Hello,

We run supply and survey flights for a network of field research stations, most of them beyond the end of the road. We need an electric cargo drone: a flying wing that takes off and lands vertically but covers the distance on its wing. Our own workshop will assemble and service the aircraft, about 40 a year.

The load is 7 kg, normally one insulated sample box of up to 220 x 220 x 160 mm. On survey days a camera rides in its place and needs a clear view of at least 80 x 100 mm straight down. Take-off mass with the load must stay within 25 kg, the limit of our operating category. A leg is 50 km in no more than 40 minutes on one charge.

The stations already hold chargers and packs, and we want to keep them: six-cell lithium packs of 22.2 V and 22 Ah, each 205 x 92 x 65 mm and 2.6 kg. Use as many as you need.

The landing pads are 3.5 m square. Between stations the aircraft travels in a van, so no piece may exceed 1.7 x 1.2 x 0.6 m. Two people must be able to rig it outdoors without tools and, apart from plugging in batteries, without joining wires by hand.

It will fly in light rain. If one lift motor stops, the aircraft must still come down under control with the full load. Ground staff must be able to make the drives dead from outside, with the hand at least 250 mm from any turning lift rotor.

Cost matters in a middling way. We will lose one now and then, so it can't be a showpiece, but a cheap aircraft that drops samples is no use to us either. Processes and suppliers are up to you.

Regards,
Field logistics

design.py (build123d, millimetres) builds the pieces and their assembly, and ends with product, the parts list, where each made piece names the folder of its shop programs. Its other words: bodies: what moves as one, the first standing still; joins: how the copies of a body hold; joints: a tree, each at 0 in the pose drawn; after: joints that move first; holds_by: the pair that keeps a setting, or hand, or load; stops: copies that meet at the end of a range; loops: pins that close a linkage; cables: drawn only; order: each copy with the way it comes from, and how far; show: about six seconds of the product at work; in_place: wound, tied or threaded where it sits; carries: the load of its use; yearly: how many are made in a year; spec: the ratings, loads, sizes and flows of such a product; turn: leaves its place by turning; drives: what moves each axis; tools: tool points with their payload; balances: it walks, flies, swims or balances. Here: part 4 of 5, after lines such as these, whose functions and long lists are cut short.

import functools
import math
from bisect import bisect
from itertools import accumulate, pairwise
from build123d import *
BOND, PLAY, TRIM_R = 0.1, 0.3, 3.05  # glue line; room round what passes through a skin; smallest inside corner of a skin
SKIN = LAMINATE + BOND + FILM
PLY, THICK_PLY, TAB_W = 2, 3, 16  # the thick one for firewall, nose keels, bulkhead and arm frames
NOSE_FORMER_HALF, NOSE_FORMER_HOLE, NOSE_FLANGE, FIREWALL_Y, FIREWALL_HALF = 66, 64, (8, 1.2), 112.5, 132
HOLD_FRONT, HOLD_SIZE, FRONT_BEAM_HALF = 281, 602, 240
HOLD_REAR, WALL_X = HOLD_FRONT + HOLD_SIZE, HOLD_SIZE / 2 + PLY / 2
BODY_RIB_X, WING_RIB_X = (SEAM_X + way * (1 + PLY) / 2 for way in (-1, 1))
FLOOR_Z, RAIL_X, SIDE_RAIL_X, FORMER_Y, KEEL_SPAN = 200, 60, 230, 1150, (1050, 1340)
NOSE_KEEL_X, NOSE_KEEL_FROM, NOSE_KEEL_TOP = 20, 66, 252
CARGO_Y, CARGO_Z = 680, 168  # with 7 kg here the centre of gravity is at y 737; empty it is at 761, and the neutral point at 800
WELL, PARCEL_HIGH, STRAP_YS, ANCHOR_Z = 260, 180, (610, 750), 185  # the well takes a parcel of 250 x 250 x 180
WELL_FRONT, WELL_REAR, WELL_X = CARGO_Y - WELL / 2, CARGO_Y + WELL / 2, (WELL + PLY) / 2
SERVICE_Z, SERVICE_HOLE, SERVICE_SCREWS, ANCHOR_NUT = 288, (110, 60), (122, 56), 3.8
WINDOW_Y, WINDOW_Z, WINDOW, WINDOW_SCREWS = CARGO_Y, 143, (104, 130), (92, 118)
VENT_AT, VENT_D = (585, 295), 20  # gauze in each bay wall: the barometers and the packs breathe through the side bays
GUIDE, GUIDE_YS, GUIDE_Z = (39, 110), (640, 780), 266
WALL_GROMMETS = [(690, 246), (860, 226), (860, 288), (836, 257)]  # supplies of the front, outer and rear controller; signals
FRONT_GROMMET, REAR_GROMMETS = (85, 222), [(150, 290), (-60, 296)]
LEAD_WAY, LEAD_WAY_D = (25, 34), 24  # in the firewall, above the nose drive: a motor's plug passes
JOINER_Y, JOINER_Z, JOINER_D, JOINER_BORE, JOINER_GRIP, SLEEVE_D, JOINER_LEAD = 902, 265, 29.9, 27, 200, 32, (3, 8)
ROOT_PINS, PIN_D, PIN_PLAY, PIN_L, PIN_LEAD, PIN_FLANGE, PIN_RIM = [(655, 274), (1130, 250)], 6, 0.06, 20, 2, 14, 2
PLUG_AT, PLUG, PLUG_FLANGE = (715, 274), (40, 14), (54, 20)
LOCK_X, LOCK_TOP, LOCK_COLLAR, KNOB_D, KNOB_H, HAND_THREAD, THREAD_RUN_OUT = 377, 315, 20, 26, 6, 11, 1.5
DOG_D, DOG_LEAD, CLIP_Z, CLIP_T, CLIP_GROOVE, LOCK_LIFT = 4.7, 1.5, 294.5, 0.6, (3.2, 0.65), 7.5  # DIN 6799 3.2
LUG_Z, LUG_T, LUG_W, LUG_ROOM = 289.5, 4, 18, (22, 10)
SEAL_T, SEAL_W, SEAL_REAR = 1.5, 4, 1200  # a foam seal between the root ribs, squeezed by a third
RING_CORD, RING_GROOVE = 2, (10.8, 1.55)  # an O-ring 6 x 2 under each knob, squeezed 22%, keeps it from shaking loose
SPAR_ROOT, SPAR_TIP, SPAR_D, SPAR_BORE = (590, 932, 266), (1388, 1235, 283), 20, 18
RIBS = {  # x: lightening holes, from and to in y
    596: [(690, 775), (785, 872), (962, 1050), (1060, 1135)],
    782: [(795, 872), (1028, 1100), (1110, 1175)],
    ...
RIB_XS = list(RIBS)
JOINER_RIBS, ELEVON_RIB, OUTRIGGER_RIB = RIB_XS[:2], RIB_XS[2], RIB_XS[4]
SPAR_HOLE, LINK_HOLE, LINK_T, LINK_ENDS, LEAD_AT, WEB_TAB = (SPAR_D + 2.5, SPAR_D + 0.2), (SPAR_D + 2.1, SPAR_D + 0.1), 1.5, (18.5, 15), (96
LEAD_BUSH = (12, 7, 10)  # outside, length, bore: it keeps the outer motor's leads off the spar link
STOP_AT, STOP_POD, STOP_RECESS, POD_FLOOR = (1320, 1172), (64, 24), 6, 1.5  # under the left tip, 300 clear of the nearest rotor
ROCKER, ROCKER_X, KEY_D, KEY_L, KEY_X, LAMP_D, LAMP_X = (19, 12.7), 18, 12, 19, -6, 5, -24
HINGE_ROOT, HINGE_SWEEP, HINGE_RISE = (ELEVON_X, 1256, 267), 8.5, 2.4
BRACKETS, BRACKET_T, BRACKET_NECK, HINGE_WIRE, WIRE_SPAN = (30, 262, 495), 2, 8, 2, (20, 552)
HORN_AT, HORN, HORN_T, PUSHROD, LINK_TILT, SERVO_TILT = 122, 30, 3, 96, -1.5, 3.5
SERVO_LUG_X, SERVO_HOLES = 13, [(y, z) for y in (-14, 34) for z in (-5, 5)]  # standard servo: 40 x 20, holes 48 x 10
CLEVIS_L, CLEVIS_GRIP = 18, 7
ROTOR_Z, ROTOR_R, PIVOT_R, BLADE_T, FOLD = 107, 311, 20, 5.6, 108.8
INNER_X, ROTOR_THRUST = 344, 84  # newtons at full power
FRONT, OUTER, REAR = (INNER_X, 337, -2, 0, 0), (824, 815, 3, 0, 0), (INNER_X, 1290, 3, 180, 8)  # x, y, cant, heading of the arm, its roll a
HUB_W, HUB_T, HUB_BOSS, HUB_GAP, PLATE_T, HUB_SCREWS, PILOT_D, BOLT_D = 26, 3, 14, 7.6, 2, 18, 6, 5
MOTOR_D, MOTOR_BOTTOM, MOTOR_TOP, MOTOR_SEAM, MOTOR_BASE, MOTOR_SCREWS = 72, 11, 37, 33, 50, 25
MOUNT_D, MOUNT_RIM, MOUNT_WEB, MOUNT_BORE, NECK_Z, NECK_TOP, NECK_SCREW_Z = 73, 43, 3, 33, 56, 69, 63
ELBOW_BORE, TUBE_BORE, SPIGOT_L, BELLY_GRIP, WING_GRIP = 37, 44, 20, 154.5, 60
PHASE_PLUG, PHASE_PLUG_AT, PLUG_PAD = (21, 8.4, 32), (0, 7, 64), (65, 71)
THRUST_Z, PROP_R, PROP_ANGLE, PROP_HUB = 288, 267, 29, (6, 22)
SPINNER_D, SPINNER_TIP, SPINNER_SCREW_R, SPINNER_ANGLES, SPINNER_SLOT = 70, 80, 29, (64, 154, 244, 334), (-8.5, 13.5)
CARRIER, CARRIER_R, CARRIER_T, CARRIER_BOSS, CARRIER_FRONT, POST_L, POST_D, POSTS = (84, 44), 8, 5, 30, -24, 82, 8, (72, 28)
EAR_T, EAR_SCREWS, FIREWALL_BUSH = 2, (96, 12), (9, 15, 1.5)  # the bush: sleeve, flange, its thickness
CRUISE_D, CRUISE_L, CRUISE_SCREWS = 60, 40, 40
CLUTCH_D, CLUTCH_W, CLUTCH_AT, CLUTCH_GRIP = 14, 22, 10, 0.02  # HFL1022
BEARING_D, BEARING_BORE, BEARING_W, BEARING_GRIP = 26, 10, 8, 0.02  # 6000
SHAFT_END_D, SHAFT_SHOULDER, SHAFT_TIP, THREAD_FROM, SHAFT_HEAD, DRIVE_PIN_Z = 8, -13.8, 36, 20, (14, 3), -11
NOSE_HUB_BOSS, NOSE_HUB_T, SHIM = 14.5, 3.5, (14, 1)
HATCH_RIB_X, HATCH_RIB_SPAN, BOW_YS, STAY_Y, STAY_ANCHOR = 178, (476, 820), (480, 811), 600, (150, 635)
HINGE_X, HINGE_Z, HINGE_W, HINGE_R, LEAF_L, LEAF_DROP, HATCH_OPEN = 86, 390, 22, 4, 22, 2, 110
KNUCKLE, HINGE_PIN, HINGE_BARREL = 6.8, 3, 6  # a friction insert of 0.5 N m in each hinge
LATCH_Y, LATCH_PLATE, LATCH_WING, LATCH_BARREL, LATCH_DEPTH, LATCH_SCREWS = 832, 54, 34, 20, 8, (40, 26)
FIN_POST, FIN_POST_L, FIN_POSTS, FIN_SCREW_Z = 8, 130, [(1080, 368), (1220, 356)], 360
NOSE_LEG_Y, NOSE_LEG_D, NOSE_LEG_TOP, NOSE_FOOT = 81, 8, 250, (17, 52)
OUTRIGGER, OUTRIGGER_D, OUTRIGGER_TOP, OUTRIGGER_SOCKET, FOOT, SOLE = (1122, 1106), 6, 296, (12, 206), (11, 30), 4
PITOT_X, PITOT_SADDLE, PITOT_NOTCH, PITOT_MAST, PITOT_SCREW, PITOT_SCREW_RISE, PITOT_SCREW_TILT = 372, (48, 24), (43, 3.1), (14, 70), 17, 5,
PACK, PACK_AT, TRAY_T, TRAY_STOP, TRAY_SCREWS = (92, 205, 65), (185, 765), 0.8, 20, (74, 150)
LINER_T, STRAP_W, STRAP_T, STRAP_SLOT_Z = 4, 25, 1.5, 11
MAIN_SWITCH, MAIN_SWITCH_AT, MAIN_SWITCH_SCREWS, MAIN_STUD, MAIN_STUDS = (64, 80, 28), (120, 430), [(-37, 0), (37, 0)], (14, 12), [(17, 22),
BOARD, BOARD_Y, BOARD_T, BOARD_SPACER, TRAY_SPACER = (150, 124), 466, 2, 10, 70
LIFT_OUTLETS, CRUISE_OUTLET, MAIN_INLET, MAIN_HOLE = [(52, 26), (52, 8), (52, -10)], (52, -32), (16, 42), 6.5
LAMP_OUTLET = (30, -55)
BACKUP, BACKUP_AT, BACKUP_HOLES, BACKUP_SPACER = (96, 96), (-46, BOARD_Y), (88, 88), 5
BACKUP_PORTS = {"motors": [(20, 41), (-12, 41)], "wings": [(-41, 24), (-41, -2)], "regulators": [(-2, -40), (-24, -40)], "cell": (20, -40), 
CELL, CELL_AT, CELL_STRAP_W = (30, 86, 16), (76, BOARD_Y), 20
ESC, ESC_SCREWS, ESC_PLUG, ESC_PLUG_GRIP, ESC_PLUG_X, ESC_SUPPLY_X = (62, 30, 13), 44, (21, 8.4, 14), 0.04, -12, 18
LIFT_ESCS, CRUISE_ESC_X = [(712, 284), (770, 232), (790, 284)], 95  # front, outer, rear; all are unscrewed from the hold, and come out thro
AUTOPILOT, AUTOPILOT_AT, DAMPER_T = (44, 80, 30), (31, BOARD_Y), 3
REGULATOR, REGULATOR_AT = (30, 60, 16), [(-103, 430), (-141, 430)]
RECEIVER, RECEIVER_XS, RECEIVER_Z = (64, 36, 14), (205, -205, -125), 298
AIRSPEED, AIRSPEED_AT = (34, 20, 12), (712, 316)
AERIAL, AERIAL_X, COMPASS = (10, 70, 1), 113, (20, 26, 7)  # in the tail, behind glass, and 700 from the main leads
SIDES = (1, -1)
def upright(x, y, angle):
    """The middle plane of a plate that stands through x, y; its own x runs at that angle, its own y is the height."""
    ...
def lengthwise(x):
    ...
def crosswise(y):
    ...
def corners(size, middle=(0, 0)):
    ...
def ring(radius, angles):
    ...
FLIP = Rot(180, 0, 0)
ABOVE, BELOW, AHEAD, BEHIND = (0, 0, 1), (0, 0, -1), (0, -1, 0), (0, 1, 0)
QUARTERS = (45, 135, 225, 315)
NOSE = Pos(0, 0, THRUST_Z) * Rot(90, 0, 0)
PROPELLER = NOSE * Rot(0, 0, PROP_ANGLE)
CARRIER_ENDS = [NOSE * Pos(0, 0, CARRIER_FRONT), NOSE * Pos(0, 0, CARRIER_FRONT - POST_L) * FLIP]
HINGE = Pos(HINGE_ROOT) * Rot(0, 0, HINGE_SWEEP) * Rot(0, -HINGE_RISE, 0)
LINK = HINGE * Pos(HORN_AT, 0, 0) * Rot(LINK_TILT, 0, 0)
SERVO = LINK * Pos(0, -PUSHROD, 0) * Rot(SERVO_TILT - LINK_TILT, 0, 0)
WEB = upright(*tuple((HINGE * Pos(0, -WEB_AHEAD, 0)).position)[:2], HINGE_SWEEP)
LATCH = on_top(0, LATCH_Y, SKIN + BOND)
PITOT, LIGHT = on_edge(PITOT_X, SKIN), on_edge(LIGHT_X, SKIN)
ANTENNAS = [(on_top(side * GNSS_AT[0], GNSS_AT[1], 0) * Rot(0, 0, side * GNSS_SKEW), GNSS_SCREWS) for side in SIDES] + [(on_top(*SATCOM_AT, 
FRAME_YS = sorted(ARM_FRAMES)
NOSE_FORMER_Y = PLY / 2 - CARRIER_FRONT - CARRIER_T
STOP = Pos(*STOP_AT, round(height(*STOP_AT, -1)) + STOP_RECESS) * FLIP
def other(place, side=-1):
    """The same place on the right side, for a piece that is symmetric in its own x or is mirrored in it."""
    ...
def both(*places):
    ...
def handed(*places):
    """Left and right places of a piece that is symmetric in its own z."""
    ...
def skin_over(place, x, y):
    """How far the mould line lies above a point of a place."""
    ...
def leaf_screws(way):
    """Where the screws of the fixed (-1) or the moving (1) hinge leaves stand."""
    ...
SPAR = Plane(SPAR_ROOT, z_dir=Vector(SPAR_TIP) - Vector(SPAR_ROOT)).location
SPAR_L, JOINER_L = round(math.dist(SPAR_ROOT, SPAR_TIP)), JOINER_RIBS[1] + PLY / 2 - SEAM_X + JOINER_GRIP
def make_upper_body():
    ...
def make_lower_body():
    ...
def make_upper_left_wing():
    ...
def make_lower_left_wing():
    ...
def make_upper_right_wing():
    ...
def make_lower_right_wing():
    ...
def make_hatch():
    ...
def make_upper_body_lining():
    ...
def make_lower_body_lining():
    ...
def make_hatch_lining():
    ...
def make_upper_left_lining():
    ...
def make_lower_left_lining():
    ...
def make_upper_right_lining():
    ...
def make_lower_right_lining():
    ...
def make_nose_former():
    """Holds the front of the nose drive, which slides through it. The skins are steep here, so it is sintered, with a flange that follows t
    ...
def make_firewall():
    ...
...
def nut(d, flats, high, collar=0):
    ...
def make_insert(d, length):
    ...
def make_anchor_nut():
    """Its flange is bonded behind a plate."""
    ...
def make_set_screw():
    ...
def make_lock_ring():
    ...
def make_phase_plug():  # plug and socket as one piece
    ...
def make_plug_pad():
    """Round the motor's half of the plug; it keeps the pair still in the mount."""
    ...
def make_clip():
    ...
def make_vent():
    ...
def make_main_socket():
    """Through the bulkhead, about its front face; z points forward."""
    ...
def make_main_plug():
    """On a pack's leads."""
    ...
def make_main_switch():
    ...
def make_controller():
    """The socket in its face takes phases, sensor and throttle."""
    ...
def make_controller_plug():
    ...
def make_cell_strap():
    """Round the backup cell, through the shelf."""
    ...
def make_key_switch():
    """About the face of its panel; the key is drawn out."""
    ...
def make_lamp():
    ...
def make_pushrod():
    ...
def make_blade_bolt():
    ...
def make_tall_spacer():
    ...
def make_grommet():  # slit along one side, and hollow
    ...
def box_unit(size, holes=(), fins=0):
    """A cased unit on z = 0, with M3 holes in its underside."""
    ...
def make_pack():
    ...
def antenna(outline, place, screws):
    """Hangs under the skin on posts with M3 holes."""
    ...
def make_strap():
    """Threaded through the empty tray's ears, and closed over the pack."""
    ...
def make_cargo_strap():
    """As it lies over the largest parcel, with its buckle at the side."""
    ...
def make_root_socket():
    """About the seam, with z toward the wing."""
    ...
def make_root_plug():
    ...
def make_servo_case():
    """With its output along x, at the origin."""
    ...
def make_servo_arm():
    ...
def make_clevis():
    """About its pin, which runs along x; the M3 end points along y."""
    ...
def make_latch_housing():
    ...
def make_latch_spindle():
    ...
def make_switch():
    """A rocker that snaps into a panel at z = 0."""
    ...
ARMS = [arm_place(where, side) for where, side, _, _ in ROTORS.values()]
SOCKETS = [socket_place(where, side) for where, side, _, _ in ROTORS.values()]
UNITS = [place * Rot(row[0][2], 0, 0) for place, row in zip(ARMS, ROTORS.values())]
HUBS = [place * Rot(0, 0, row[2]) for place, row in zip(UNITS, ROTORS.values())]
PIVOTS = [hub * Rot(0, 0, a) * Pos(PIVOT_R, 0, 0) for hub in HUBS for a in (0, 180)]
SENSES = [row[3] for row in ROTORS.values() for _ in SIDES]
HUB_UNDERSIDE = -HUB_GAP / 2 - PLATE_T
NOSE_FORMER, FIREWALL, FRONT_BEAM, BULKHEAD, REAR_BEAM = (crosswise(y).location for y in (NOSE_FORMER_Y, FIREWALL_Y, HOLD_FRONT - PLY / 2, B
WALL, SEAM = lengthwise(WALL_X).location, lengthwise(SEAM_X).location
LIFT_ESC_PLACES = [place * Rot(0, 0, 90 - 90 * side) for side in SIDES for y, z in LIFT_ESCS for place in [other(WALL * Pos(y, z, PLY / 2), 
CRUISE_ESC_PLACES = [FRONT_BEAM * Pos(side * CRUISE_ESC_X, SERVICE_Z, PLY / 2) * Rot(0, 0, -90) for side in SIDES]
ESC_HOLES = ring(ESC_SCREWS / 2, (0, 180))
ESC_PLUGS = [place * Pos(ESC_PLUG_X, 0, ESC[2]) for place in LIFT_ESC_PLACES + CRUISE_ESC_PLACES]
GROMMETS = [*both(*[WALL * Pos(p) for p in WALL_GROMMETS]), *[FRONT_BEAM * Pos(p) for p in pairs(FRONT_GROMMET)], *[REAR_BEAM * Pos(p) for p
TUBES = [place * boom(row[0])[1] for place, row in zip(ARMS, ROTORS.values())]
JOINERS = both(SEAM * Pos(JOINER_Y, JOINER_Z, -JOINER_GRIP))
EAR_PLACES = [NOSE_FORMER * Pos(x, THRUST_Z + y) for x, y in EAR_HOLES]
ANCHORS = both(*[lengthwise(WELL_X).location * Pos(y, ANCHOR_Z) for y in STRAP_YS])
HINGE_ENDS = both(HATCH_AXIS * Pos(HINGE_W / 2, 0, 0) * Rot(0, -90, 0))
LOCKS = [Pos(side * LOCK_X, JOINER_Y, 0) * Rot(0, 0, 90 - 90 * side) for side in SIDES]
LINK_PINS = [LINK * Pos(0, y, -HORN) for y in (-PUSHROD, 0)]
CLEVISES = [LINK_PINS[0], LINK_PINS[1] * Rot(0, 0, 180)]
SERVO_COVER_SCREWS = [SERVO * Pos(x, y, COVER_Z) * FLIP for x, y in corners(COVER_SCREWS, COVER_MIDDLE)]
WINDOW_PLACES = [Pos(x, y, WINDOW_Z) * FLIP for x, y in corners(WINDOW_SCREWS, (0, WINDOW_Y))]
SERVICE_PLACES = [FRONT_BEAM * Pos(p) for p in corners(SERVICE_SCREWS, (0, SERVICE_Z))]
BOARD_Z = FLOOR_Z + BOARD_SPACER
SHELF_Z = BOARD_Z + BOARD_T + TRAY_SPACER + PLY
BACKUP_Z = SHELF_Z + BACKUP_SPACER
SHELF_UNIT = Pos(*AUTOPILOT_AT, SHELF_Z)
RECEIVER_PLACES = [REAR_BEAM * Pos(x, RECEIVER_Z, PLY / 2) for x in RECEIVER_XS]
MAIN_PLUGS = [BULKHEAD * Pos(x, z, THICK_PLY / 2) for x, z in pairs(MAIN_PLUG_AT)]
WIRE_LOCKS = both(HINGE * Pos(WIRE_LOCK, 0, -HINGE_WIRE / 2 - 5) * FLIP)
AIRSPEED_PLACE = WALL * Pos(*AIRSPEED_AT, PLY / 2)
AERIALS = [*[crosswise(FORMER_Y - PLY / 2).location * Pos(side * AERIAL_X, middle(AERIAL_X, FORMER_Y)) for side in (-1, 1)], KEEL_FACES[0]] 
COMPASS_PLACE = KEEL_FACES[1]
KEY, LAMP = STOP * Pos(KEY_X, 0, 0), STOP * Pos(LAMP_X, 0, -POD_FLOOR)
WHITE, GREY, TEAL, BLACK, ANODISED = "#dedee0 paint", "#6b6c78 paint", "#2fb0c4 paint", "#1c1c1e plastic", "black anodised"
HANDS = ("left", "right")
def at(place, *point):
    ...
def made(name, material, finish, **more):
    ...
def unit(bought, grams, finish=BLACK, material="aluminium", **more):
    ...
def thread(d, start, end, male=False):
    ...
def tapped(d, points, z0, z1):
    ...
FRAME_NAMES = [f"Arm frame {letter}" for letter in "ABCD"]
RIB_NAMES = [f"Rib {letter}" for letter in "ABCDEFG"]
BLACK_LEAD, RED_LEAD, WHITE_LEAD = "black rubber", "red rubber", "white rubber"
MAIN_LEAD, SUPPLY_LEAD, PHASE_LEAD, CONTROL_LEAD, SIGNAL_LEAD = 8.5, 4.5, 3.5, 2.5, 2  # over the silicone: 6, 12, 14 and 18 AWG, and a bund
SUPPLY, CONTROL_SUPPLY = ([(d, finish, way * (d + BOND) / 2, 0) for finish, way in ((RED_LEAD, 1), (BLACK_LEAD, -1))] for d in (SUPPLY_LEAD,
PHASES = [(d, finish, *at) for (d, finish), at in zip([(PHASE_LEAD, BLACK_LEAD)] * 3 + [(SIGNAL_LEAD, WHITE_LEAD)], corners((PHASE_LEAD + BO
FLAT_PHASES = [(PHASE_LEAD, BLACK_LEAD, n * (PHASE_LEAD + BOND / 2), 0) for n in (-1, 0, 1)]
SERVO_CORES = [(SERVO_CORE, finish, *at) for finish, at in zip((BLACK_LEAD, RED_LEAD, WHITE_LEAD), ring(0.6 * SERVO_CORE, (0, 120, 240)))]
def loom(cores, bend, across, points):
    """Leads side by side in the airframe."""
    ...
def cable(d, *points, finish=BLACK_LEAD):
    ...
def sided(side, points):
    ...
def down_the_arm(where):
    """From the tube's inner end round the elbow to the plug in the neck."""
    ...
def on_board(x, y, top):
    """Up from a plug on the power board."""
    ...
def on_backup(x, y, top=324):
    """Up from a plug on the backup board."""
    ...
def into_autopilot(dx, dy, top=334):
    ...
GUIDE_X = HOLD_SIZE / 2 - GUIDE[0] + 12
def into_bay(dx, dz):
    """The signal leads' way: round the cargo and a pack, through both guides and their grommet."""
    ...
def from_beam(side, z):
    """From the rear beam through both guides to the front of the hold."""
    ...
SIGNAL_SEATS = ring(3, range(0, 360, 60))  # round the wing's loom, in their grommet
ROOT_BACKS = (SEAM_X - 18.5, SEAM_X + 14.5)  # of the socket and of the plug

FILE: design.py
def to_the_tip(dy=0, dz=0):
    """From the root plug through the ribs' front holes."""
    y, z = PLUG_AT[0] - 13 + dy, PLUG_AT[1] + dz
    return [(ROOT_BACKS[1], y, z), (470, y, z), *[(x, y + dy, z + dz) for x, y, z in zip(RIB_XS, (722, 812, 872, 948, 1026, 1104), range(275, 281))]]


def lift_leads(side):
    """Supply, phases and throttle of one side's three lift controllers, given for the left."""
    (y, z), face = PLUG_AT, WALL_X + PLY / 2 + ESC[2]
    off_plug = lambda k, x: [(u, LIFT_ESCS[k][0] + ESC_PLUG_X, LIFT_ESCS[k][1]) for u in (face + ESC_PLUG[2], x)]
    into_tube = lambda k: at(SOCKETS[k], 0, BELLY_GRIP + 14, 3)
    phases = [[*off_plug(0, 354), (INNER_X + 2, 696, 212), into_tube(0), *down_the_arm(FRONT)],
              [*off_plug(1, 360), (362, y, z), (ROOT_BACKS[0], y, z)],
              [*off_plug(2, 358), (354, 880, 236), (INNER_X, 975, 230), into_tube(4), *down_the_arm(REAR)],
              [(ROOT_BACKS[1], y, z), (470, y, z), (RIB_XS[0], 745, 275), (675, 830, 287), (694, 915, 287), (730, *LEAD_AT), (796, *LEAD_AT),
               *[at(SOCKETS[2], 0, WING_GRIP + dy, -10) for dy in (22, -10)], *down_the_arm(OUTER)[1:]]]
    leads = [lead for run in phases for lead in loom(PHASES, 22, ABOVE, sided(side, run))]
    motors = BACKUP_PORTS["motors"][side < 0]
    for k, (outlet, hole, (y, z)) in enumerate(zip(LIFT_OUTLETS, WALL_GROMMETS, LIFT_ESCS)):
        supply = [*on_board(*outlet, 258), (170 + 10 * k, BOARD_Y + outlet[1], 258), (GUIDE_X, 580 - 10 * k, hole[1]), *[(x, *hole) for x in (GUIDE_X, face + 22)],
                  *[(x, y + ESC_SUPPLY_X, z) for x in (face + 22, face)]]
        way, plug = (1 if z < WALL_GROMMETS[3][1] else -1), face + ESC_PLUG[2] / 2
        throttle = [*into_bay(*SIGNAL_SEATS[(3, 4, 2)[k]]), *[(plug, y + ESC_PLUG_X, z + way * (ESC_PLUG[0] / 2 + rise)) for rise in (14 + 2 * (not k), 0)]]
        leads += [*loom(SUPPLY, 24, (1, 0, 0), sided(side, supply)), cable(SIGNAL_LEAD, *on_backup(motors[0], motors[1] + 1 - 2.2 * k), *sided(side, throttle), finish=WHITE_LEAD)]
    return leads


def cruise_leads(side):
    """The left controller drives the rear motor. The front motor's phases are tied to a post; both have the length to be threaded through the firewall before the drive slides in."""
    (x, z), face, motors = FRONT_GROMMET, HOLD_FRONT - PLY - ESC[2], BACKUP_PORTS["motors"][side < 0]
    plug, inlet, back = SERVICE_Z - ESC_PLUG_X, SERVICE_Z - ESC_SUPPLY_X, face - ESC_PLUG[2]
    supply = [*on_board(*CRUISE_OUTLET, 250), (CRUISE_OUTLET[0], 385, 250), (x, 320, z - 1), (x, face - 26, z - 1), *[(CRUISE_ESC_X, y, inlet) for y in (face - 26, face)]]
    throttle = [(106, 516, 324), (112, 420, 300), (x, 330, z + 3), (x, face - 10, z + 3), *[(CRUISE_ESC_X - ESC_PLUG[0] / 2 - dx, back + 7, plug - drop) for dx, drop in ((12, 40), (12, 0), (0, 0))]]
    if side > 0:
        angle, y, radii, onward = 54, FIREWALL_Y - 9, (25, 42), []
    else:
        angle, y, radii, onward = 36, NOSE_FORMER_Y + 6.5, (25, 37.5), [(30.3, 72, THRUST_Z + 22), (LEAD_WAY[0], 100, THRUST_Z + 29)]
    start = [(u, y, THRUST_Z + v) for r in radii for u, v in ring(r, [angle])] + onward
    phases = [*start, (start[-1][0], 190, start[-1][2]), (CRUISE_ESC_X, 190, plug), (CRUISE_ESC_X, back, plug)]
    (u, v), = ring(1, [angle + 90])
    return [*loom(SUPPLY, 24, (1, 0, 0), sided(side, supply)), *loom(FLAT_PHASES, 16, (side * u, 0, v), sided(side, phases)),
            cable(SIGNAL_LEAD, *on_backup(motors[0], motors[1] + 3.2, 330), *sided(side, throttle), finish=WHITE_LEAD)]


def wing_leads(side):
    """From the backup board through the root plug to servo and tip light."""
    y, z = PLUG_AT[0] + 13, PLUG_AT[1]
    to_servo = [(ROOT_BACKS[1], y, z), (445, y, z), (510, 830, 288), (530, JOINER_Y, 290), (560, 975, 276), (RIB_XS[0], 1005, 266), (RIB_XS[1], 1066, 266), (RIB_XS[2], 1118, 270),
                (RIB_XS[3], 1142, 274), *[at(SERVO, 34, dy, 0) for dy in (-28, -10)]]
    to_light = [*to_the_tip(), (RIB_XS[6], 1178, 281), (1412, 1215, 282), *[at(LIGHT, 0, dy, 0) for dy in (20, 3.7)]]
    port = BACKUP_PORTS["wings"][side < 0]
    return [cable(PHASE_LEAD, *on_backup(*port, 344), *sided(side, [*into_bay(0, 0), (372, 790, 266), (374, y, z), (ROOT_BACKS[0], y, z)])),
            *loom(SERVO_CORES, 12, ABOVE, sided(side, to_servo)), *loom(SERVO_CORES[:2], 12, ABOVE, sided(side, to_light))]


def on_switch(dx, top):
    return [(MAIN_SWITCH_AT[0] + dx, MAIN_SWITCH_AT[1] - 22, z) for z in (FLOOR_Z + MAIN_SWITCH[2], top)]


def stop_leads():
    """The loop through key switch and stop switch to the main switch, and the lamp's lead from the power board."""
    y, z = PLUG_AT[0] + 8, PLUG_AT[1]
    to_root = lambda seat, dz: [*into_bay(*SIGNAL_SEATS[seat]), (366, 790, 266 + dz), (368, y, z + dz), (ROOT_BACKS[0], y, z + dz)]
    key, rocker = ([at(STOP, x, y, -depth) for depth in (KEY_L + 6.5, end)] for x, y, end in ((KEY_X - 2, 2, KEY_L), (ROCKER_X, 0, 17.1)))
    return [cable(SIGNAL_LEAD, *on_switch(4, 316), *to_root(1, 3)), cable(SIGNAL_LEAD, *to_the_tip(0, 3), (1296, 1146, 293), *key),
            cable(SIGNAL_LEAD, *[at(KEY, 2, 0, -depth) for depth in (KEY_L, KEY_L + 6.5)], *rocker),
            cable(SIGNAL_LEAD, *on_board(*LAMP_OUTLET, 268), (116, 432, 272), (130, 470, 320), *to_root(5, -3), finish=RED_LEAD),
            cable(SIGNAL_LEAD, *to_the_tip(0, -3), *[at(LAMP, 0, 0, -depth) for depth in (14, 1.5)], finish=RED_LEAD)]


def avionics_leads():
    """Antennas, receivers, compass, air data and the main switch's lines."""
    into = lambda k, dx, dz, dy: [(RECEIVER_XS[k] + dx, HOLD_REAR - RECEIVER[2] - away, RECEIVER_Z + dz) for away in (dy, 0)]
    under = lambda k, x, y: [at(ANTENNAS[k][0], x, y, z) for z in (-14, -28)]
    through = lambda k, dx, dz, dy: [(REAR_GROMMETS[k][0] + dx, y, REAR_GROMMETS[k][1] + dz) for y in (HOLD_REAR + 40, HOLD_REAR - RECEIVER[2] - dy)]
    off = lambda place, z: [at(place, 0, 0, z + away) for away in (0, 24)]
    sensor_y, sensor_z, sensor_x = *AIRSPEED_AT, WALL_X + PLY / 2 + AIRSPEED[2] / 2
    return [
        cable(CONTROL_LEAD, *under(0, 0, -20), *through(0, 2, -1.5, 14), *into(0, -22, -8, 14)),
        cable(CONTROL_LEAD, *under(1, 0, -20), (90, 955, 286), *through(0, -2, -1.5, 20), *into(0, -12, -8, 20)),
        cable(CONTROL_LEAD, *under(2, 40, 0), *through(1, -2, 2, 14), *into(1, 24, 8, 14)),
        cable(SIGNAL_LEAD, *off(AERIALS[0], AERIAL[2]), *through(1, 2, 2, 20), *into(1, 16, 8, 20)),
        cable(SIGNAL_LEAD, *off(AERIALS[2], AERIAL[2]), *through(1, 2, -2, 26), *into(1, 8, 0, 26)),
        cable(SIGNAL_LEAD, *off(AERIALS[1], AERIAL[2]), (-30, 970, 288), *through(1, -2, -2, 14), *into(2, 20, -8, 14)),
        cable(CONTROL_LEAD, *off(COMPASS_PLACE, COMPASS[2]), (60, FORMER_Y, 250), *through(0, 0, 2, 34), *from_beam(1, 306), *into_autopilot(14, 10, 338), finish=WHITE_LEAD),
        cable(3, *into(0, 15, 2, 28)[::-1], *from_beam(1, 300), *into_autopilot(14, 2)),
        cable(3, *into(1, -10, 2, 28)[::-1], *from_beam(-1, 300), *into_autopilot(-14, 6, 336)),
        cable(CONTROL_LEAD, *into(1, -20, 6, 22)[::-1], *from_beam(-1, 304), *on_backup(*BACKUP_PORTS["radio"], 332)[::-1]),
        cable(3, *into(2, 0, 10, 34)[::-1], *from_beam(-1, 308), *into_autopilot(-8, 18, 340)),
        cable(4, *on_backup(*BACKUP_PORTS["autopilot"], 332), *into_autopilot(-14, -10, 332)),
        cable(3, *on_switch(-10, 334), *into_autopilot(14, -28), finish=WHITE_LEAD),
        cable(4, at(PITOT_TIP, 0, 0, -24), at(PITOT_TIP, 0, 0, -PITOT_MAST[1] - 24), (357, FRAME_YS[0], 285), (326, FRAME_YS[1], 304),
              *[(sensor_x, sensor_y - AIRSPEED[0] / 2 - dy, sensor_z) for dy in (16, 0)], finish="clear"),
        cable(SIGNAL_LEAD, *into_autopilot(14, -12)[::-1], *into_bay(*SIGNAL_SEATS[0]), (324, 832, 312), *[(sensor_x, sensor_y + AIRSPEED[0] / 2 + dy, sensor_z) for dy in (20, 0)])]


if __name__ == "__main__":
    wall, body_rib, wing_root, web, former = make_bay_wall(), make_body_rib(), make_root_rib(), make_rear_web(), make_tail_former()
    rail, keel_rib, hatch_rib, ribs = make_floor_rail(), make_keel_rib(), make_hatch_rib(), {x: make_wing_rib(x) for x in RIBS}
    side_rail, nose_keel, guide, anchor_nut, set_screw, lock_ring, phase_plug = make_side_rail(), make_nose_keel(), make_cable_guide(), make_anchor_nut(), make_set_screw(), make_lock_ring(), make_phase_plug()
    grommet, fin_post, root_pin, root_bush, lug, lock_block, hand_screw = make_grommet(), make_fin_post(), make_root_pin(), make_root_bush(), make_wing_lug(), make_lock_block(), make_hand_screw()
    joiner, spar, root_socket, root_plug = rod(JOINER_D, JOINER_L, JOINER_BORE), rod(SPAR_D, SPAR_L, SPAR_BORE), make_root_socket(), make_root_plug()
    bracket, wire, servo_case, servo_arm, clevis, pushrod = make_hinge_bracket(), make_hinge_wire(), make_servo_case(), make_servo_arm(), make_clevis(), make_pushrod()
    left_socket, right_socket, gnss_antenna = make_left_arm_socket(), make_right_arm_socket(), antenna(SlotOverall(84, 44, rotation=90), *ANTENNAS[0])
    front_arm, outer_arm, rear_arm, mount, stator, bell = make_front_arm(), make_outer_arm(), make_rear_arm(), make_motor_mount(), make_lift_stator(), make_lift_bell()
    hub, hub_plate, blade_bolt, clockwise, anticlockwise = make_rotor_hub(), make_hub_plate(), make_blade_bolt(), make_clockwise_blade(), make_anticlockwise_blade()
    carrier, post, cruise_stator, cruise_bell, clutch = make_carrier_plate(), make_carrier_post(), make_cruise_stator(), make_cruise_bell(), rod(CLUTCH_D, CLUTCH_W, BEARING_BORE)
    inner_ring, outer_ring = rod(15.1, BEARING_W, BEARING_BORE), rod(BEARING_D, BEARING_W, 15.2)
    outrigger, outrigger_foot, light = rod(OUTRIGGER_D, OUTRIGGER_TOP - SOLE), make_outrigger_foot(), make_tip_light()
    tray, liner, pack, strap, esc, regulator = make_pack_tray(), make_tray_liner(), make_pack(), make_strap(), make_controller(), box_unit(REGULATOR, fins=4)
    receiver, tall_spacer, board_spacer, backup_spacer = box_unit(RECEIVER), make_tall_spacer(), nut(3, 5.5, BOARD_SPACER), rod(6, BACKUP_SPACER, 3.2)
    m2x10, m3x12, m3x20, m4x10, m4x12, m4x16 = (cap_screw(*size) for size in ((2, 10), (3, 12), (3, 20), (4, 10), (4, 12), (4, 16)))
    button3x6, button3x8, button3x16 = (button_screw(3, length) for length in (6, 8, 16))
    tapping_short, tapping_long, servo_screw = tapping_screw(2.2, 9.5), tapping_screw(2.2, 13), tapping_screw(2.9, 9.5)
    nut3, locknut2, locknut3, locknut4 = nut(3, 5.5, 2.4), nut(2, 4, 1.6, 0.6), nut(3, 5.5, 2.4, 1.6), nut(4, 7, 3.2, 1.8)
    nylon5, large_washer, insert3, insert6, clip = rod(10, 1, 5.3), rod(9, 0.8, 3.2), make_insert(3, 4), make_insert(6, 8), make_clip()
    hinge_pin, hinge_barrel, vent, plug_pad = rod(HINGE_PIN, HINGE_W), rod(HINGE_BARREL, KNUCKLE, HINGE_PIN + BOND / 2), make_vent(), make_plug_pad()
    frames, well_wall, spar_link, joiner_tip, lead_bush = [make_arm_frame(y) for y in FRAME_YS], make_well_wall(), make_spar_link(), make_joiner_tip(), rod(*LEAD_BUSH)
    front_tube, outer_tube, rear_tube, ear, firewall_bush = arm_tube(FRONT), arm_tube(OUTER), arm_tube(REAR), make_carrier_ear(), make_firewall_bush()
    main_socket, main_plug, cargo_strap, esc_plug = make_main_socket(), make_main_plug(), make_cargo_strap(), make_controller_plug()
    root_seal, aerial = make_root_seal(), box_unit(AERIAL)
    assembly = Compound(children=[
        make_lower_body(),  # Lower body-1
        make_upper_body(),  # Upper body-1
        make_lower_body_lining(),  # Lower body lining-1
        make_upper_body_lining(),  # Upper body lining-1
        make_nose_former(),  # Nose former-1
        FIREWALL * make_firewall(),  # Firewall-1
        FRONT_BEAM * make_front_beam(),  # Front beam-1
        REAR_BEAM * make_rear_beam(),  # Rear beam-1
        *[lengthwise(side * WALL_X).location * wall for side in SIDES],  # Bay wall
        *[lengthwise(side * BODY_RIB_X).location * body_rib for side in SIDES],  # Body rib
        *[lengthwise(side * RAIL_X).location * rail for side in SIDES],  # Floor rail
        *[lengthwise(side * SIDE_RAIL_X).location * side_rail for side in SIDES],  # Side rail
        *[lengthwise(side * WELL_X).location * well_wall for side in SIDES],  # Well wall
        BULKHEAD * make_bulkhead(),  # Bulkhead-1
        crosswise(WELL_REAR + PLY / 2).location * make_cargo_stop(),  # Cargo stop-1
        *[upright(0, FRAME_YS[0], 90 - 90 * side).location * frames[0] for side in SIDES],  # Arm frame A
        *[upright(0, FRAME_YS[1], 90 - 90 * side).location * frames[1] for side in SIDES],  # Arm frame B
        *[upright(0, FRAME_YS[2], 90 - 90 * side).location * frames[2] for side in SIDES],  # Arm frame C
        *[upright(0, FRAME_YS[3], 90 - 90 * side).location * frames[3] for side in SIDES],  # Arm frame D
        *[lengthwise(side * NOSE_KEEL_X).location * nose_keel for side in SIDES],  # Nose keel
        *[crosswise(y).location * Pos(side * (HOLD_SIZE / 2 - BOND - GUIDE[0] / 2), GUIDE_Z) * guide for side in SIDES for y in GUIDE_YS],  # Cable guide
        *[lengthwise(side * (FIN_POST + PLY) / 2).location * keel_rib for side in SIDES],  # Keel rib
        *[upright(0, FORMER_Y, 90 - 90 * side).location * former for side in SIDES],  # Tail former
        Pos(0, 0, CARGO_Z - PLY / 2) * make_floor(),  # Floor-1
        Pos(0, 0, FLOOR_Z - PLY / 2) * make_equipment_floor(),  # Equipment floor-1
        *[Pos(0, y, CARGO_Z) * cargo_strap for y in STRAP_YS],  # Cargo strap
        *[place * Pos(0, 0, PLY / 2) * anchor_nut for place in ANCHORS],  # Anchor nut

        *[place * FLIP * Pos(0, 0, PLY / 2 + STRAP_T) * large_washer for place in ANCHORS],  # Anchor washer
        *[place * FLIP * Pos(0, 0, PLY / 2 + STRAP_T + 0.8) * button3x8 for place in ANCHORS],  # Anchor screw
        *[place * vent for place in both(WALL * Pos(*VENT_AT, PLY / 2))],  # Vent
        *[place * grommet for place in GROMMETS],  # Grommet
        FRONT_BEAM * Pos(0, SERVICE_Z, -PLY) * make_service_cover(),  # Service cover-1
        *[place * Pos(0, 0, -1.5 * PLY) * FLIP * button3x8 for place in SERVICE_PLACES],  # Service screw
        *[place * Pos(0, 0, PLY / 2) * anchor_nut for place in SERVICE_PLACES],  # Service nut
        make_window_frame(),  # Window frame-1
        Pos(0, WINDOW_Y, WINDOW_Z - 1) * make_window_pane(),  # Window pane-1
        *[place * insert3 for place in WINDOW_PLACES],  # Window insert
        *[place * Pos(0, 0, 2) * button3x6 for place in WINDOW_PLACES],  # Window screw
        make_fin(),  # Fin-1
        *[Pos(0, y, top) * fin_post for y, top in FIN_POSTS],  # Fin post
        make_front_collar(),  # Front collar-1
        make_rear_collar(),  # Rear collar-1
        Pos(FIN_SCREW_X, FIN_POSTS[0][0], FIN_SCREW_Z) * Rot(0, -90, 0) * m3x12,  # Fin screw-1
        make_hatch(),  # Hatch-1
        make_hatch_lining(),  # Hatch lining-1
        *[lengthwise(side * HATCH_RIB_X).location * hatch_rib for side in SIDES],  # Hatch rib
        crosswise(BOW_YS[0]).location * make_front_hatch_bow(),  # Front hatch bow-1
        crosswise(BOW_YS[1]).location * make_rear_hatch_bow(),  # Rear hatch bow-1
        make_front_hatch_frame(),  # Front hatch frame-1
        make_rear_hatch_frame(),  # Rear hatch frame-1
        make_hatch_gasket(),  # Hatch gasket-1
        make_left_body_leaf(),  # Left body leaf-1
        make_right_body_leaf(),  # Right body leaf-1
        make_left_hatch_leaf(),  # Left hatch leaf-1
        make_right_hatch_leaf(),  # Right hatch leaf-1
        make_hinge_backer(),  # Hinge backer-1
        *[place * hinge_pin for place in HINGE_ENDS],  # Hinge pin
        *[place * hinge_barrel for place in HINGE_ENDS],  # Hinge barrel
        *[Pos(x, y, HINGE_Z - LEAF_DROP) * tapping_long for way in (-1, 1) for x, y in leaf_screws(way)],  # Hinge screw
        LATCH * make_latch_housing(),  # Latch housing-1
        LATCH * make_latch_spindle(),  # Latch spindle-1
        LATCH * make_latch_backer(),  # Latch backer-1
        LATCH * make_latch_pawl(),  # Latch pawl-1
        LATCH * Pos(0, 0, -LATCH_DEPTH - 4) * FLIP * large_washer,  # Pawl washer-1
        LATCH * Pos(0, 0, -LATCH_DEPTH - 4.8) * FLIP * button3x8,  # Pawl screw-1
        *[LATCH * Pos(x, y, 2) * tapping_short for x, y in corners(LATCH_SCREWS)],  # Latch screw
        Pos(-BODY_RIB_X - PLY / 2, JOINER_Y, JOINER_Z) * Rot(0, 90, 0) * rod(SLEEVE_D, 2 * BODY_RIB_X + PLY, JOINER_D + 0.1),  # Sleeve-1
        *[place * lock_block for place in LOCKS],  # Lock block
        *[place * Pos(0, 0, LUG_Z + LUG_T / 2) * lug for place in LOCKS],  # Wing lug
        *[place * Pos(0, 0, LOCK_TOP - RING_GROOVE[1]) * insert6 for place in LOCKS],  # Lock insert
        *[place * Pos(0, 0, LOCK_TOP) * hand_screw for place in LOCKS],  # Hand screw
        *[place * Pos(0, 0, CLIP_Z) * clip for place in LOCKS],  # Screw clip
        *[place * Pos(0, 0, LOCK_TOP - RING_GROOVE[1] + RING_CORD / 2) * lock_ring for place in LOCKS],  # Lock ring
        *[place * root_bush for place in both(*[lengthwise(BODY_RIB_X - PLY / 2).location * Pos(p) for p in ROOT_PINS])],  # Root bush
        *[place * root_pin for place in both(*[lengthwise(WING_RIB_X + PLY / 2).location * Pos(p) * FLIP for p in ROOT_PINS])],  # Root pin
        *[place * root_socket for place in both(SEAM * Pos(PLUG_AT))],  # Root socket
        *[place * root_plug for place in both(SEAM * Pos(PLUG_AT))],  # Root plug
        *[lengthwise(side * (BODY_RIB_X + (PLY + SEAL_T) / 2)).location * root_seal for side in SIDES],  # Root seal
        make_lower_left_wing(),  # Lower left wing-1
        make_upper_left_wing(),  # Upper left wing-1
        make_lower_right_wing(),  # Lower right wing-1
        make_upper_right_wing(),  # Upper right wing-1
        make_left_nose_tape(),  # Left nose tape-1
        make_right_nose_tape(),  # Right nose tape-1
        make_lower_left_lining(),  # Lower left lining-1
        make_upper_left_lining(),  # Upper left lining-1
        make_lower_right_lining(),  # Lower right lining-1
        make_upper_right_lining(),  # Upper right lining-1
        *[place * joiner for place in JOINERS],  # Joiner
        *[place * joiner_tip for place in JOINERS],  # Joiner tip
        *[lengthwise(side * LINK_X).location * spar_link for side in SIDES],  # Spar link
        *[lengthwise(side * (JOINER_RIBS[1] - LINK_T / 2)).location * Pos(*LEAD_AT, -LEAD_BUSH[1] / 2) * lead_bush for side in SIDES],  # Lead bush
        *[place * spar for place in both(SPAR)],  # Spar
        *[lengthwise(side * WING_RIB_X).location * wing_root for side in SIDES],  # Root rib
        *[lengthwise(side * RIB_XS[0]).location * ribs[RIB_XS[0]] for side in SIDES],  # Rib A
        *[lengthwise(side * RIB_XS[1]).location * ribs[RIB_XS[1]] for side in SIDES],  # Rib B
        *[lengthwise(side * RIB_XS[2]).location * ribs[RIB_XS[2]] for side in SIDES],  # Rib C
        *[lengthwise(side * RIB_XS[3]).location * ribs[RIB_XS[3]] for side in SIDES],  # Rib D
        *[lengthwise(side * RIB_XS[4]).location * ribs[RIB_XS[4]] for side in SIDES],  # Rib E
        *[lengthwise(side * RIB_XS[5]).location * ribs[RIB_XS[5]] for side in SIDES],  # Rib F
        *[lengthwise(side * RIB_XS[6]).location * ribs[RIB_XS[6]] for side in SIDES],  # Rib G
        *[upright(side * WEB.origin.X, WEB.origin.Y, 90 - side * (90 - HINGE_SWEEP)).location * web for side in SIDES],  # Rear web
        *[place * bracket for place in handed(*[HINGE * Pos(u, 0, 0) * Rot(0, 90, 0) * Rot(0, 0, 90) for u in BRACKETS])],  # Hinge bracket
        make_left_elevon(),  # Left elevon-1
        make_right_elevon(),  # Right elevon-1
        *[place * wire for place in both(HINGE * Pos(WIRE_SPAN[0], 0, 0) * Rot(0, 90, 0))],  # Hinge wire
        *[place * insert3 for place in WIRE_LOCKS],  # Wire insert
        *[place * set_screw for place in WIRE_LOCKS],  # Wire screw
        make_left_servo_frame(),  # Left servo frame-1
        make_right_servo_frame(),  # Right servo frame-1
        SERVO * make_left_servo_cover(),  # Left servo cover-1
        other(SERVO) * make_right_servo_cover(),  # Right servo cover-1
        *[place * insert3 for place in both(*SERVO_COVER_SCREWS)],  # Cover insert
        *[place * Pos(0, 0, 1.6) * button3x6 for place in both(*SERVO_COVER_SCREWS)],  # Cover screw
        *[place * servo_case for place in handed(SERVO)],  # Servo case
        *[place * servo_arm for place in (LINK * Pos(0, -PUSHROD, 0), other(LINK * Pos(0, -PUSHROD, 0)) * Rot(0, 0, 180))],  # Servo arm
        *[place * servo_screw for place in both(*[SERVO * Pos(SERVO_LUG_X, y, z) * Rot(0, -90, 0) for y, z in SERVO_HOLES])],  # Servo screw
        *[place * clevis for place in both(*CLEVISES)],  # Clevis
        *[place * pushrod for place in both(LINK_PINS[0] * Pos(0, CLEVIS_L - CLEVIS_GRIP, 0) * Rot(90, 0, 0))],  # Pushrod
        *[place * nut3 for place in both(*[end * Pos(0, CLEVIS_L, 0) * Rot(-90, 0, 0) for end in CLEVISES])],  # Pushrod nut
        *[place * m2x10 for place in both(*[pin * Pos(-3.5, 0, 0) * Rot(0, -90, 0) for pin in LINK_PINS])],  # Clevis screw
        *[place * locknut2 for place in both(*[pin * Pos(3.5, 0, 0) * Rot(0, 90, 0) for pin in LINK_PINS])],  # Clevis nut
        *[SOCKETS[k] * left_socket for k in (0, 5)],  # Left arm socket
        *[SOCKETS[k] * right_socket for k in (1, 4)],  # Right arm socket
        make_left_wing_socket(),  # Left wing socket-1
        make_right_wing_socket(),  # Right wing socket-1
        *[place * front_arm for place in ARMS[:2]],  # Front arm
        *[place * outer_arm for place in ARMS[2:4]],  # Outer arm
        *[place * rear_arm for place in ARMS[4:]],  # Rear arm
        *[place * front_tube for place in TUBES[:2]],  # Front tube
        *[place * outer_tube for place in TUBES[2:4]],  # Outer tube
        *[place * rear_tube for place in TUBES[4:]],  # Rear tube
        *[place * Pos(PHASE_PLUG_AT) * phase_plug for place in UNITS],  # Phase plug
        *[place * Pos(0, 0, PLUG_PAD[0]) * plug_pad for place in UNITS],  # Plug pad
        *[place * mount for place in UNITS],  # Motor mount
        *[place * seat * button3x6 for place in UNITS for seat in NECK_SCREWS],  # Neck screw
        *[place * stator for place in UNITS],  # Lift stator
        *[place * Pos(x, y, MOTOR_BASE + MOUNT_WEB) * m4x10 for place in UNITS for x, y in ring(MOTOR_SCREWS / 2, QUARTERS)],  # Motor screw
        *[place * bell for place in HUBS],  # Lift bell
        *[place * hub for place in HUBS],  # Rotor hub
        *[place * Pos(0, 0, HUB_UNDERSIDE + PLATE_T / 2) * hub_plate for place in HUBS],  # Hub plate
        *[place * Pos(x, y, HUB_UNDERSIDE) * FLIP * m3x20 for place in HUBS for x, y in HUB_HOLES],  # Hub screw
        *[place * clockwise for place, sense in zip(PIVOTS, SENSES) if sense < 0],  # Clockwise blade
        *[place * anticlockwise for place, sense in zip(PIVOTS, SENSES) if sense > 0],  # Anticlockwise blade
        *[place * Pos(0, 0, z) * nylon5 for place in PIVOTS for z in (BLADE_T / 2, -HUB_GAP / 2)],  # Blade washer
        *[place * Pos(0, 0, HUB_GAP / 2 + HUB_T) * blade_bolt for place in PIVOTS],  # Blade bolt
        *[place * Pos(0, 0, HUB_UNDERSIDE) * FLIP * locknut4 for place in PIVOTS],  # Blade nut
        *[place * carrier for place in CARRIER_ENDS],  # Carrier plate
        *[NOSE * Pos(x, y, CARRIER_FRONT - POST_L) * post for x, y in corners(POSTS)],  # Carrier post
        *[CARRIER_ENDS[0] * Rot(0, 0, angle) * Pos(0, 0, CARRIER_T + EAR_T / 2) * ear for angle in (0, 180)],  # Carrier ear
        *[CARRIER_ENDS[0] * Pos(x, y, CARRIER_T + EAR_T) * m4x12 for x, y in corners(POSTS)],  # Post screw
        *[place * Pos(0, 0, PLY / 2 + EAR_T) * button3x8 for place in EAR_PLACES],  # Ear screw
        *[place * FLIP * Pos(0, 0, PLY / 2) * anchor_nut for place in EAR_PLACES],  # Ear nut
        *[CARRIER_ENDS[1] * Pos(x, y, CARRIER_T + THICK_PLY) * FLIP * firewall_bush for x, y in corners(POSTS)],  # Firewall bush
        *[CARRIER_ENDS[1] * Pos(x, y, CARRIER_T + THICK_PLY + FIREWALL_BUSH[2]) * m4x16 for x, y in corners(POSTS)],  # Firewall screw
        *[place * FLIP * cruise_stator for place in CARRIER_ENDS],  # Cruise stator
        *[place * FLIP * cruise_bell for place in CARRIER_ENDS],  # Cruise bell
        *[place * FLIP * Pos(0, 0, CLUTCH_AT) * clutch for place in CARRIER_ENDS],  # Sprag clutch
        *[place * Pos(x, y, CARRIER_T) * m4x10 for place in CARRIER_ENDS for x, y in ring(CRUISE_SCREWS / 2, QUARTERS)],  # Cruise screw
        *[place * Pos(0, 0, 2) * outer_ring for place in CARRIER_ENDS],  # Outer ring
        *[place * Pos(0, 0, 2) * inner_ring for place in CARRIER_ENDS],  # Inner ring
        PROPELLER * make_nose_shaft(),  # Nose shaft-1
        PROPELLER * Pos(0, 0, SHAFT_SHOULDER) * rod(*SHIM, SHAFT_END_D + 0.1),  # Thrust shim-1
        PROPELLER * Pos(-7, 0, DRIVE_PIN_Z) * Rot(0, 90, 0) * rod(3, 14),  # Drive pin-1
        PROPELLER * make_nose_hub(),  # Nose hub-1
        PROPELLER * make_propeller(),  # Propeller-1
        PROPELLER * Pos(0, 0, PROP_HUB[1]) * rod(16, 1.6, 8.4),  # Propeller washer-1
        PROPELLER * Pos(0, 0, PROP_HUB[1] + 1.6) * nut(8, 13, 6.8, 2.4),  # Propeller nut-1
        PROPELLER * make_spinner(),  # Spinner-1
        *[PROPELLER * Pos(x, y, SPINNER_SEAT) * m3x12 for x, y in ring(SPINNER_SCREW_R, SPINNER_ANGLES)],  # Spinner screw
        NOSE * make_inlet_ring(),  # Inlet ring-1
        *[NOSE * Pos(x, y, RING_SEAT) * m3x12 for x, y in RING_SCREWS],  # Ring screw
        Pos(0, NOSE_LEG_Y, 0) * make_nose_leg_socket(),  # Nose leg socket-1
        Pos(0, NOSE_LEG_Y, SOLE) * rod(NOSE_LEG_D, NOSE_LEG_TOP - SOLE),  # Nose leg-1
        Pos(0, NOSE_LEG_Y, 0) * make_nose_foot(),  # Nose foot-1
        make_left_outrigger_socket(),  # Left outrigger socket-1
        make_right_outrigger_socket(),  # Right outrigger socket-1
        *[place * outrigger for place in both(Pos(*OUTRIGGER, SOLE))],  # Outrigger
        *[place * outrigger_foot for place in both(Pos(OUTRIGGER))],  # Outrigger foot
        make_left_light_holder(),  # Left light holder-1
        make_right_light_holder(),  # Right light holder-1
        LIGHT * light,  # Red light-1
        other(LIGHT) * light,  # Green light-1
        make_pitot_mast(),  # Pitot mast-1
        make_pitot_backer(),  # Pitot backer-1
        PITOT_TIP * make_pitot_tube(),  # Pitot tube-1
        *[place * tapping_long for place in PITOT_FIXINGS],  # Pitot screw
        *[place * gnss_antenna for place, _ in ANTENNAS[:2]],  # GNSS antenna
        ANTENNAS[2][0] * antenna(RectangleRounded(184, 40, 8), *ANTENNAS[2]),  # Satellite antenna-1
        *[place * Pos(x, y, skin_over(place, x, y) + SKIN + BOND) * button3x8 for place, screws in ANTENNAS for x, y in screws],  # Antenna screw
        *[Pos(side * PACK_AT[0], PACK_AT[1], FLOOR_Z) * tray for side in SIDES],  # Pack tray
        *[Pos(x, y, FLOOR_Z + TRAY_T) * button3x8 for x, y in TRAY_HOLES],  # Tray screw
        *[Pos(x, y, FLOOR_Z - PLY) * FLIP * locknut3 for x, y in TRAY_HOLES],  # Tray nut
        *[Pos(side * PACK_AT[0], PACK_AT[1], FLOOR_Z + TRAY_T) * liner for side in SIDES],  # Tray liner
        *[Pos(side * PACK_AT[0], PACK_AT[1], FLOOR_Z + TRAY_T + LINER_T) * pack for side in SIDES],  # Pack
        *[Pos(side * PACK_AT[0], PACK_AT[1], FLOOR_Z) * strap for side in SIDES],  # Pack strap
        *[Pos(x, y, FLOOR_Z) * board_spacer for x, y in SPACER_HOLES],  # Board spacer
        *[Pos(x, y, FLOOR_Z - PLY) * FLIP * button3x6 for x, y in SPACER_HOLES],  # Spacer screw
        Pos(0, BOARD_Y, BOARD_Z) * make_power_board(),  # Power board-1
        *[place * main_socket for place in MAIN_PLUGS],  # Main socket
        *[place * main_plug for place in MAIN_PLUGS],  # Main plug
        Pos(*MAIN_SWITCH_AT, FLOOR_Z) * make_main_switch(),  # Main switch-1
        *[Pos(x, y, FLOOR_Z + 2) * button3x8 for x, y in SWITCH_HOLES],  # Switch screw
        *[Pos(x, y, FLOOR_Z - PLY) * FLIP * anchor_nut for x, y in SWITCH_HOLES],  # Switch nut
        *[Pos(x, y, BOARD_Z + BOARD_T) * tall_spacer for x, y in SPACER_HOLES],  # Tall spacer
        Pos(0, 0, SHELF_Z - PLY / 2) * make_avionics_shelf(),  # Avionics shelf-1
        *[Pos(x, y, SHELF_Z) * button3x8 for x, y in SPACER_HOLES],  # Shelf screw
        Pos(*BACKUP_AT, BACKUP_Z) * make_backup_board(),  # Backup board-1
        *[Pos(x, y, SHELF_Z) * backup_spacer for x, y in BACKUP_POSTS],  # Backup spacer
        *[Pos(x, y, BACKUP_Z + 1.6) * button3x16 for x, y in BACKUP_POSTS],  # Backup screw
        *[Pos(x, y, SHELF_Z - PLY) * FLIP * locknut3 for x, y in BACKUP_POSTS],  # Backup nut
        SHELF_UNIT * box_unit((*AUTOPILOT[:2], DAMPER_T)),  # Damper-1
        SHELF_UNIT * Pos(0, 0, DAMPER_T) * box_unit(AUTOPILOT),  # Autopilot-1
        make_switch_pod(),  # Switch pod-1
        STOP * Pos(ROCKER_X, 0, 0) * make_switch(),  # Arming switch-1
        KEY * make_key_switch(),  # Key switch-1
        KEY * Pos(0, 0, -POD_FLOOR) * FLIP * nut(KEY_D, 14, 2),  # Key nut-1
        LAMP * make_lamp(),  # Live lamp-1
        *[Pos(x, y, FLOOR_Z) * regulator for x, y in REGULATOR_AT],  # Regulator
        Pos(*CELL_AT, SHELF_Z) * box_unit(CELL),  # Backup cell-1
        Pos(*CELL_AT, SHELF_Z) * make_cell_strap(),  # Cell strap-1
        AERIALS[0] * aerial,  # Radio antenna-1
        AERIALS[1] * aerial,  # Traffic antenna-1
        AERIALS[2] * aerial,  # Cellular antenna-1
        COMPASS_PLACE * box_unit(COMPASS),  # Compass-1
        RECEIVER_PLACES[0] * receiver,  # GNSS receiver-1
        RECEIVER_PLACES[1] * receiver,  # Radio-1
        RECEIVER_PLACES[2] * receiver,  # Traffic receiver-1
        AIRSPEED_PLACE * box_unit(AIRSPEED),  # Airspeed sensor-1
        *[place * esc for place in LIFT_ESC_PLACES],  # Lift controller
        *[place * esc for place in CRUISE_ESC_PLACES],  # Cruise controller
        *[place * esc_plug for place in ESC_PLUGS],  # Controller plug
        *[place * Pos(x, y, -PLY) * FLIP * button3x8 for place in LIFT_ESC_PLACES + CRUISE_ESC_PLACES for x, y in ESC_HOLES],  # Controller screw
    ])


# Rails
#   44.4 V, 77 A in hover, 157 A in transition, 308 A with all eight motors at their peak: two 6S 22 Ah packs in series, each on a plug of 180 A and 400 A peak;
#   leads of 6 AWG through the main switch, of 250 A and 500 A peak, to the power board. The main switch trips on a short; each pack's own board, rated for the whole string, backs it.
#   7.4 V, 10 A, twice: the two regulators, each on the whole string, by a red lead with a 5 A fuse from the main switch's inlet and a black one from the right socket's minus.
#   6.6 V, 1.45 Ah: the backup cell, plugged in before each flight. If the string opens, it keeps autopilot, radio, backup processor and both servos going for a glide of 20 minutes.
#   On the backup board: autopilot 3 A, radio 2 A and backup processor 0.5 A, each by a diode from all three sources and behind its own fuse; each wing from one regulator by a 5 A fuse,
#   and from the cell by a 7 A fuse and a diode.
#   3.3 V, 0.1 A: the backup processor's own regulator.
# Drivers and inputs
#   Six lift motors, 38 A peak: an 80 A controller each on a bay wall; supply of 12 AWG through an XT60 plug and a 60 A fuse on the power board; phases of 14 AWG and index sensor
#   through a plug at the controller and one in the arm's neck (the outer pair also by the root plug). The controllers report speed and current, and for wing-borne flight they park
#   the rotors fore and aft by the index. The leads have 60 of slack to draw the plug out of the neck, which is not drawn
#   Two cruise motors, 40 A peak: an 80 A controller each on the front beam, fused and plugged likewise; the plugs are reached through the service hole.
#   Two servos with their position sensors, and two tip lights: from the backup board through the root plugs.
#   The autopilot's six lift throttles cross the backup board in plain copper, its two elevon and two cruise signals through a resistor each. When its pulses stop, the backup processor
#   overrides those four with the radio's commands, and only for as long as it keeps toggling a pin: dead or hung, it leaves them to the autopilot.
#   GNSS antennas to their receiver; command link, cellular and satellite antennas to the radio; traffic antenna to its receiver; pitot by hose to the airspeed sensor. These, the compass
#   in the tail, the packs' cell voltages and temperatures, the backup cell's voltage and the main switch's current all go to the autopilot.
#   Stop: the main switch doesn't latch. It feeds the eight controllers only while it reads the end resistor of a loop through the key switch and the arming switch under the left wing tip;
#   either switch off, a broken or shorted core, a bad root contact or that wing off cuts the drives. The autopilot has a second off line for the ground station's stop, and a line that
#   holds the switch on only while it is airborne. The lamp beside the switches is fed from the power board, and shows that the drives are live.
#   Signal cores are drawn as one cable for each run
product = {
    "name": "VTOL flying wing cargo drone",
    "yearly": 40,
    "pieces": {
        **made("Upper body", "ASA", WHITE), **made("Lower body", "ASA", GREY), **made("Hatch", "ASA", WHITE),
        **{k: v for hand in HANDS for k, v in (made(f"Upper {hand} wing", "ASA", WHITE) | made(f"Lower {hand} wing", "ASA", TEAL)).items()},
        **{k: v for name in ("Firewall", "Front beam", "Rear beam", "Bay wall", "Body rib", "Root rib", *RIB_NAMES, "Rear web", "Floor", "Floor rail", "Keel rib", "Tail former",
                             *FRAME_NAMES, "Equipment floor", "Well wall", "Bulkhead", "Cargo stop",
                             "Side rail", "Nose keel", "Cable guide", "Service cover", "Avionics shelf", "Hatch rib", "Front hatch bow", "Rear hatch bow") for k, v in made(name, "plywood", "plywood").items()},
        **{k: v for name in ("Front arm", "Outer arm", "Rear arm", "Left arm socket", "Right arm socket", "Left wing socket", "Right wing socket", "Left servo frame", "Right servo frame",
                             "Left servo cover", "Right servo cover", "Front hatch frame", "Rear hatch frame", "Left body leaf", "Right body leaf", "Left hatch leaf", "Right hatch leaf",
                             "Hinge backer", "Latch backer", "Latch pawl", "Lock block", "Window frame", "Inlet ring", "Nose leg socket", "Nose foot", "Outrigger foot",
                             "Left outrigger socket", "Right outrigger socket", "Left light holder", "Right light holder", "Pitot mast", "Pitot backer",
                             "Root bush", "Joiner tip", "Switch pod", "Nose former", "Front collar", "Rear collar") for k, v in made(name, "PA12", BLACK).items()},
        **made("Left elevon", "PA12", WHITE), **made("Right elevon", "PA12", WHITE), **made("Fin", "PA12", WHITE), **made("Spinner", "PA12", GREY),

        **made("Root seal", "foam", "black rubber"), **made("Window pane", "PC", "clear"), **made("Pack tray", "aluminium 5052-H32", "aluminium"), **made("Hinge wire", "stainless steel 304", "stainless steel"),
        **{k: v for name in ("Hinge bracket", "Fin post", "Carrier plate", "Carrier post", "Carrier ear", "Firewall bush", "Spar link", "Wing lug", "Nose hub") for k, v in made(name, "aluminium 6061-T6", "aluminium").items()},
        **{k: v for name in ("Motor mount", "Rotor hub", "Hub plate") for k, v in made(name, "aluminium 6061-T6", ANODISED).items()},
        **made("Root pin", "stainless steel 303", "stainless steel"),
        **made("Hand screw", "aluminium 7075-T6", ANODISED, threads=[thread(6, (0, 0, -HAND_THREAD), (0, 0, -THREAD_RUN_OUT), True)]),
        **made("Nose shaft", "case-hardening steel 16MnCr5", "steel"),
        **made("Power board", "FR4", "green plastic"), **made("Backup board", "FR4", "green plastic"),
        "Sleeve": unit("carbon tube 32 x 30", 124, material="carbon fibre"), "Joiner": unit("carbon tube 30 x 27, ground", 115, material="carbon fibre"),
        "Spar": unit("carbon tube 20 x 18", 79, material="carbon fibre"), "Nose leg": unit("carbon rod 8", 19, material="carbon fibre"),
        **{f"{name} tube": unit("roll-wrapped carbon tube 46 x 44 with 45 degree plies", grams, material="carbon fibre") for name, grams in (("Front", 60), ("Outer", 28), ("Rear", 49))},
        **{f"{name} lining": unit("glass cloth of 80 and 50 g/m2 on aramid honeycomb 3 mm, laid in epoxy", grams, "#d8c888 plastic", "glass fibre")  # 270 g/m2, and 95 more with the honeycomb
           for name, grams in (("Upper body", 258), ("Lower body", 307), ("Hatch", 75), ("Upper left", 157), ("Upper right", 157), ("Lower left", 151), ("Lower right", 151))},
        **{f"{hand} nose tape": unit("glass fibre tape 25 mm, laid in epoxy", 13, "#d8dcc8 plastic", "glass fibre", flexible=True) for hand in ("Left", "Right")},
        "Outrigger": unit("carbon rod 6, painted", 13, "white paint", "carbon fibre"),
        "Lift stator": unit("brushless outrunner motor 135 rpm/V 44.4 V 1700 W with index sensor", 170, threads=tapped(4, ring(MOTOR_SCREWS / 2, QUARTERS), MOTOR_BASE, MOTOR_BASE - 9)),
        "Lift bell": unit("brushless outrunner motor 135 rpm/V 44.4 V 1700 W with index sensor", 100, threads=tapped(3, HUB_HOLES, HUB_GAP / 2 + HUB_T, HUB_GAP / 2 + HUB_T + 10)),
        "Clockwise blade": unit("carbon folding rotor blade 24.5 inch, clockwise", 30, material="carbon fibre"),
        "Anticlockwise blade": unit("carbon folding rotor blade 24.5 inch, anticlockwise", 30, material="carbon fibre"),
        "Blade bolt": unit("stainless shoulder screw 5 x 12, M4", 4, "stainless steel", "stainless steel", threads=[thread(4, (0, 0, -12), (0, 0, -20), True)]),
        "Cruise stator": unit("bearingless kit outrunner motor with steel hub, brushless, 190 rpm/V 44.4 V 1700 W", 175, threads=tapped(4, ring(CRUISE_SCREWS / 2, QUARTERS), 0, 8)),
        "Cruise bell": unit("bearingless kit outrunner motor with steel hub, brushless, 190 rpm/V 44.4 V 1700 W", 105),
        "Sprag clutch": unit("drawn cup roller clutch with bearings HFL1022, 10 x 14 x 22, 5.3 N m", 8, "steel", "steel"),
        "Propeller": unit("carbon propeller 21 x 14 inch", 85, "#3c3c42 plastic", "carbon fibre"),
        "Servo case": unit("digital servo 7.4 V 3.5 N m, metal gears, 40 x 20", 66), "Servo arm": unit("digital servo 7.4 V 3.5 N m, metal gears, 40 x 20", 5),
        "Clevis": unit("aluminium clevis M3", 1.5, threads=[thread(3, (0, CLEVIS_L, 0), (0, 9, 0))]),
        "Lift controller": unit("field-oriented brushless motor controller 12S 80 A with motor socket, rotor parking and telemetry", 62, threads=tapped(3, ESC_HOLES, 0, 7)),
        "Cruise controller": unit("brushless motor controller 12S 80 A with motor socket and telemetry", 62, threads=tapped(3, ESC_HOLES, 0, 7)),
        "Pack": unit("lithium polymer battery 6S 22.2 V 22 Ah 25C with protection board for use in series to 60 V, thermistor and data lead", 2600, "#30343c plastic", "lithium polymer"),
        "Tray liner": unit("adhesive foam pad 4 mm", 6, "black rubber", "foam"), "Pack strap": unit("hook-and-loop strap 25 mm", 8, material="webbing", flexible=True),
        "Cargo strap": unit("lashing strap 25 mm with cam buckle and eyelets", 22, material="webbing", flexible=True), "Vent": unit("gauze vent 20 mm", 1.5, material="PA6"),
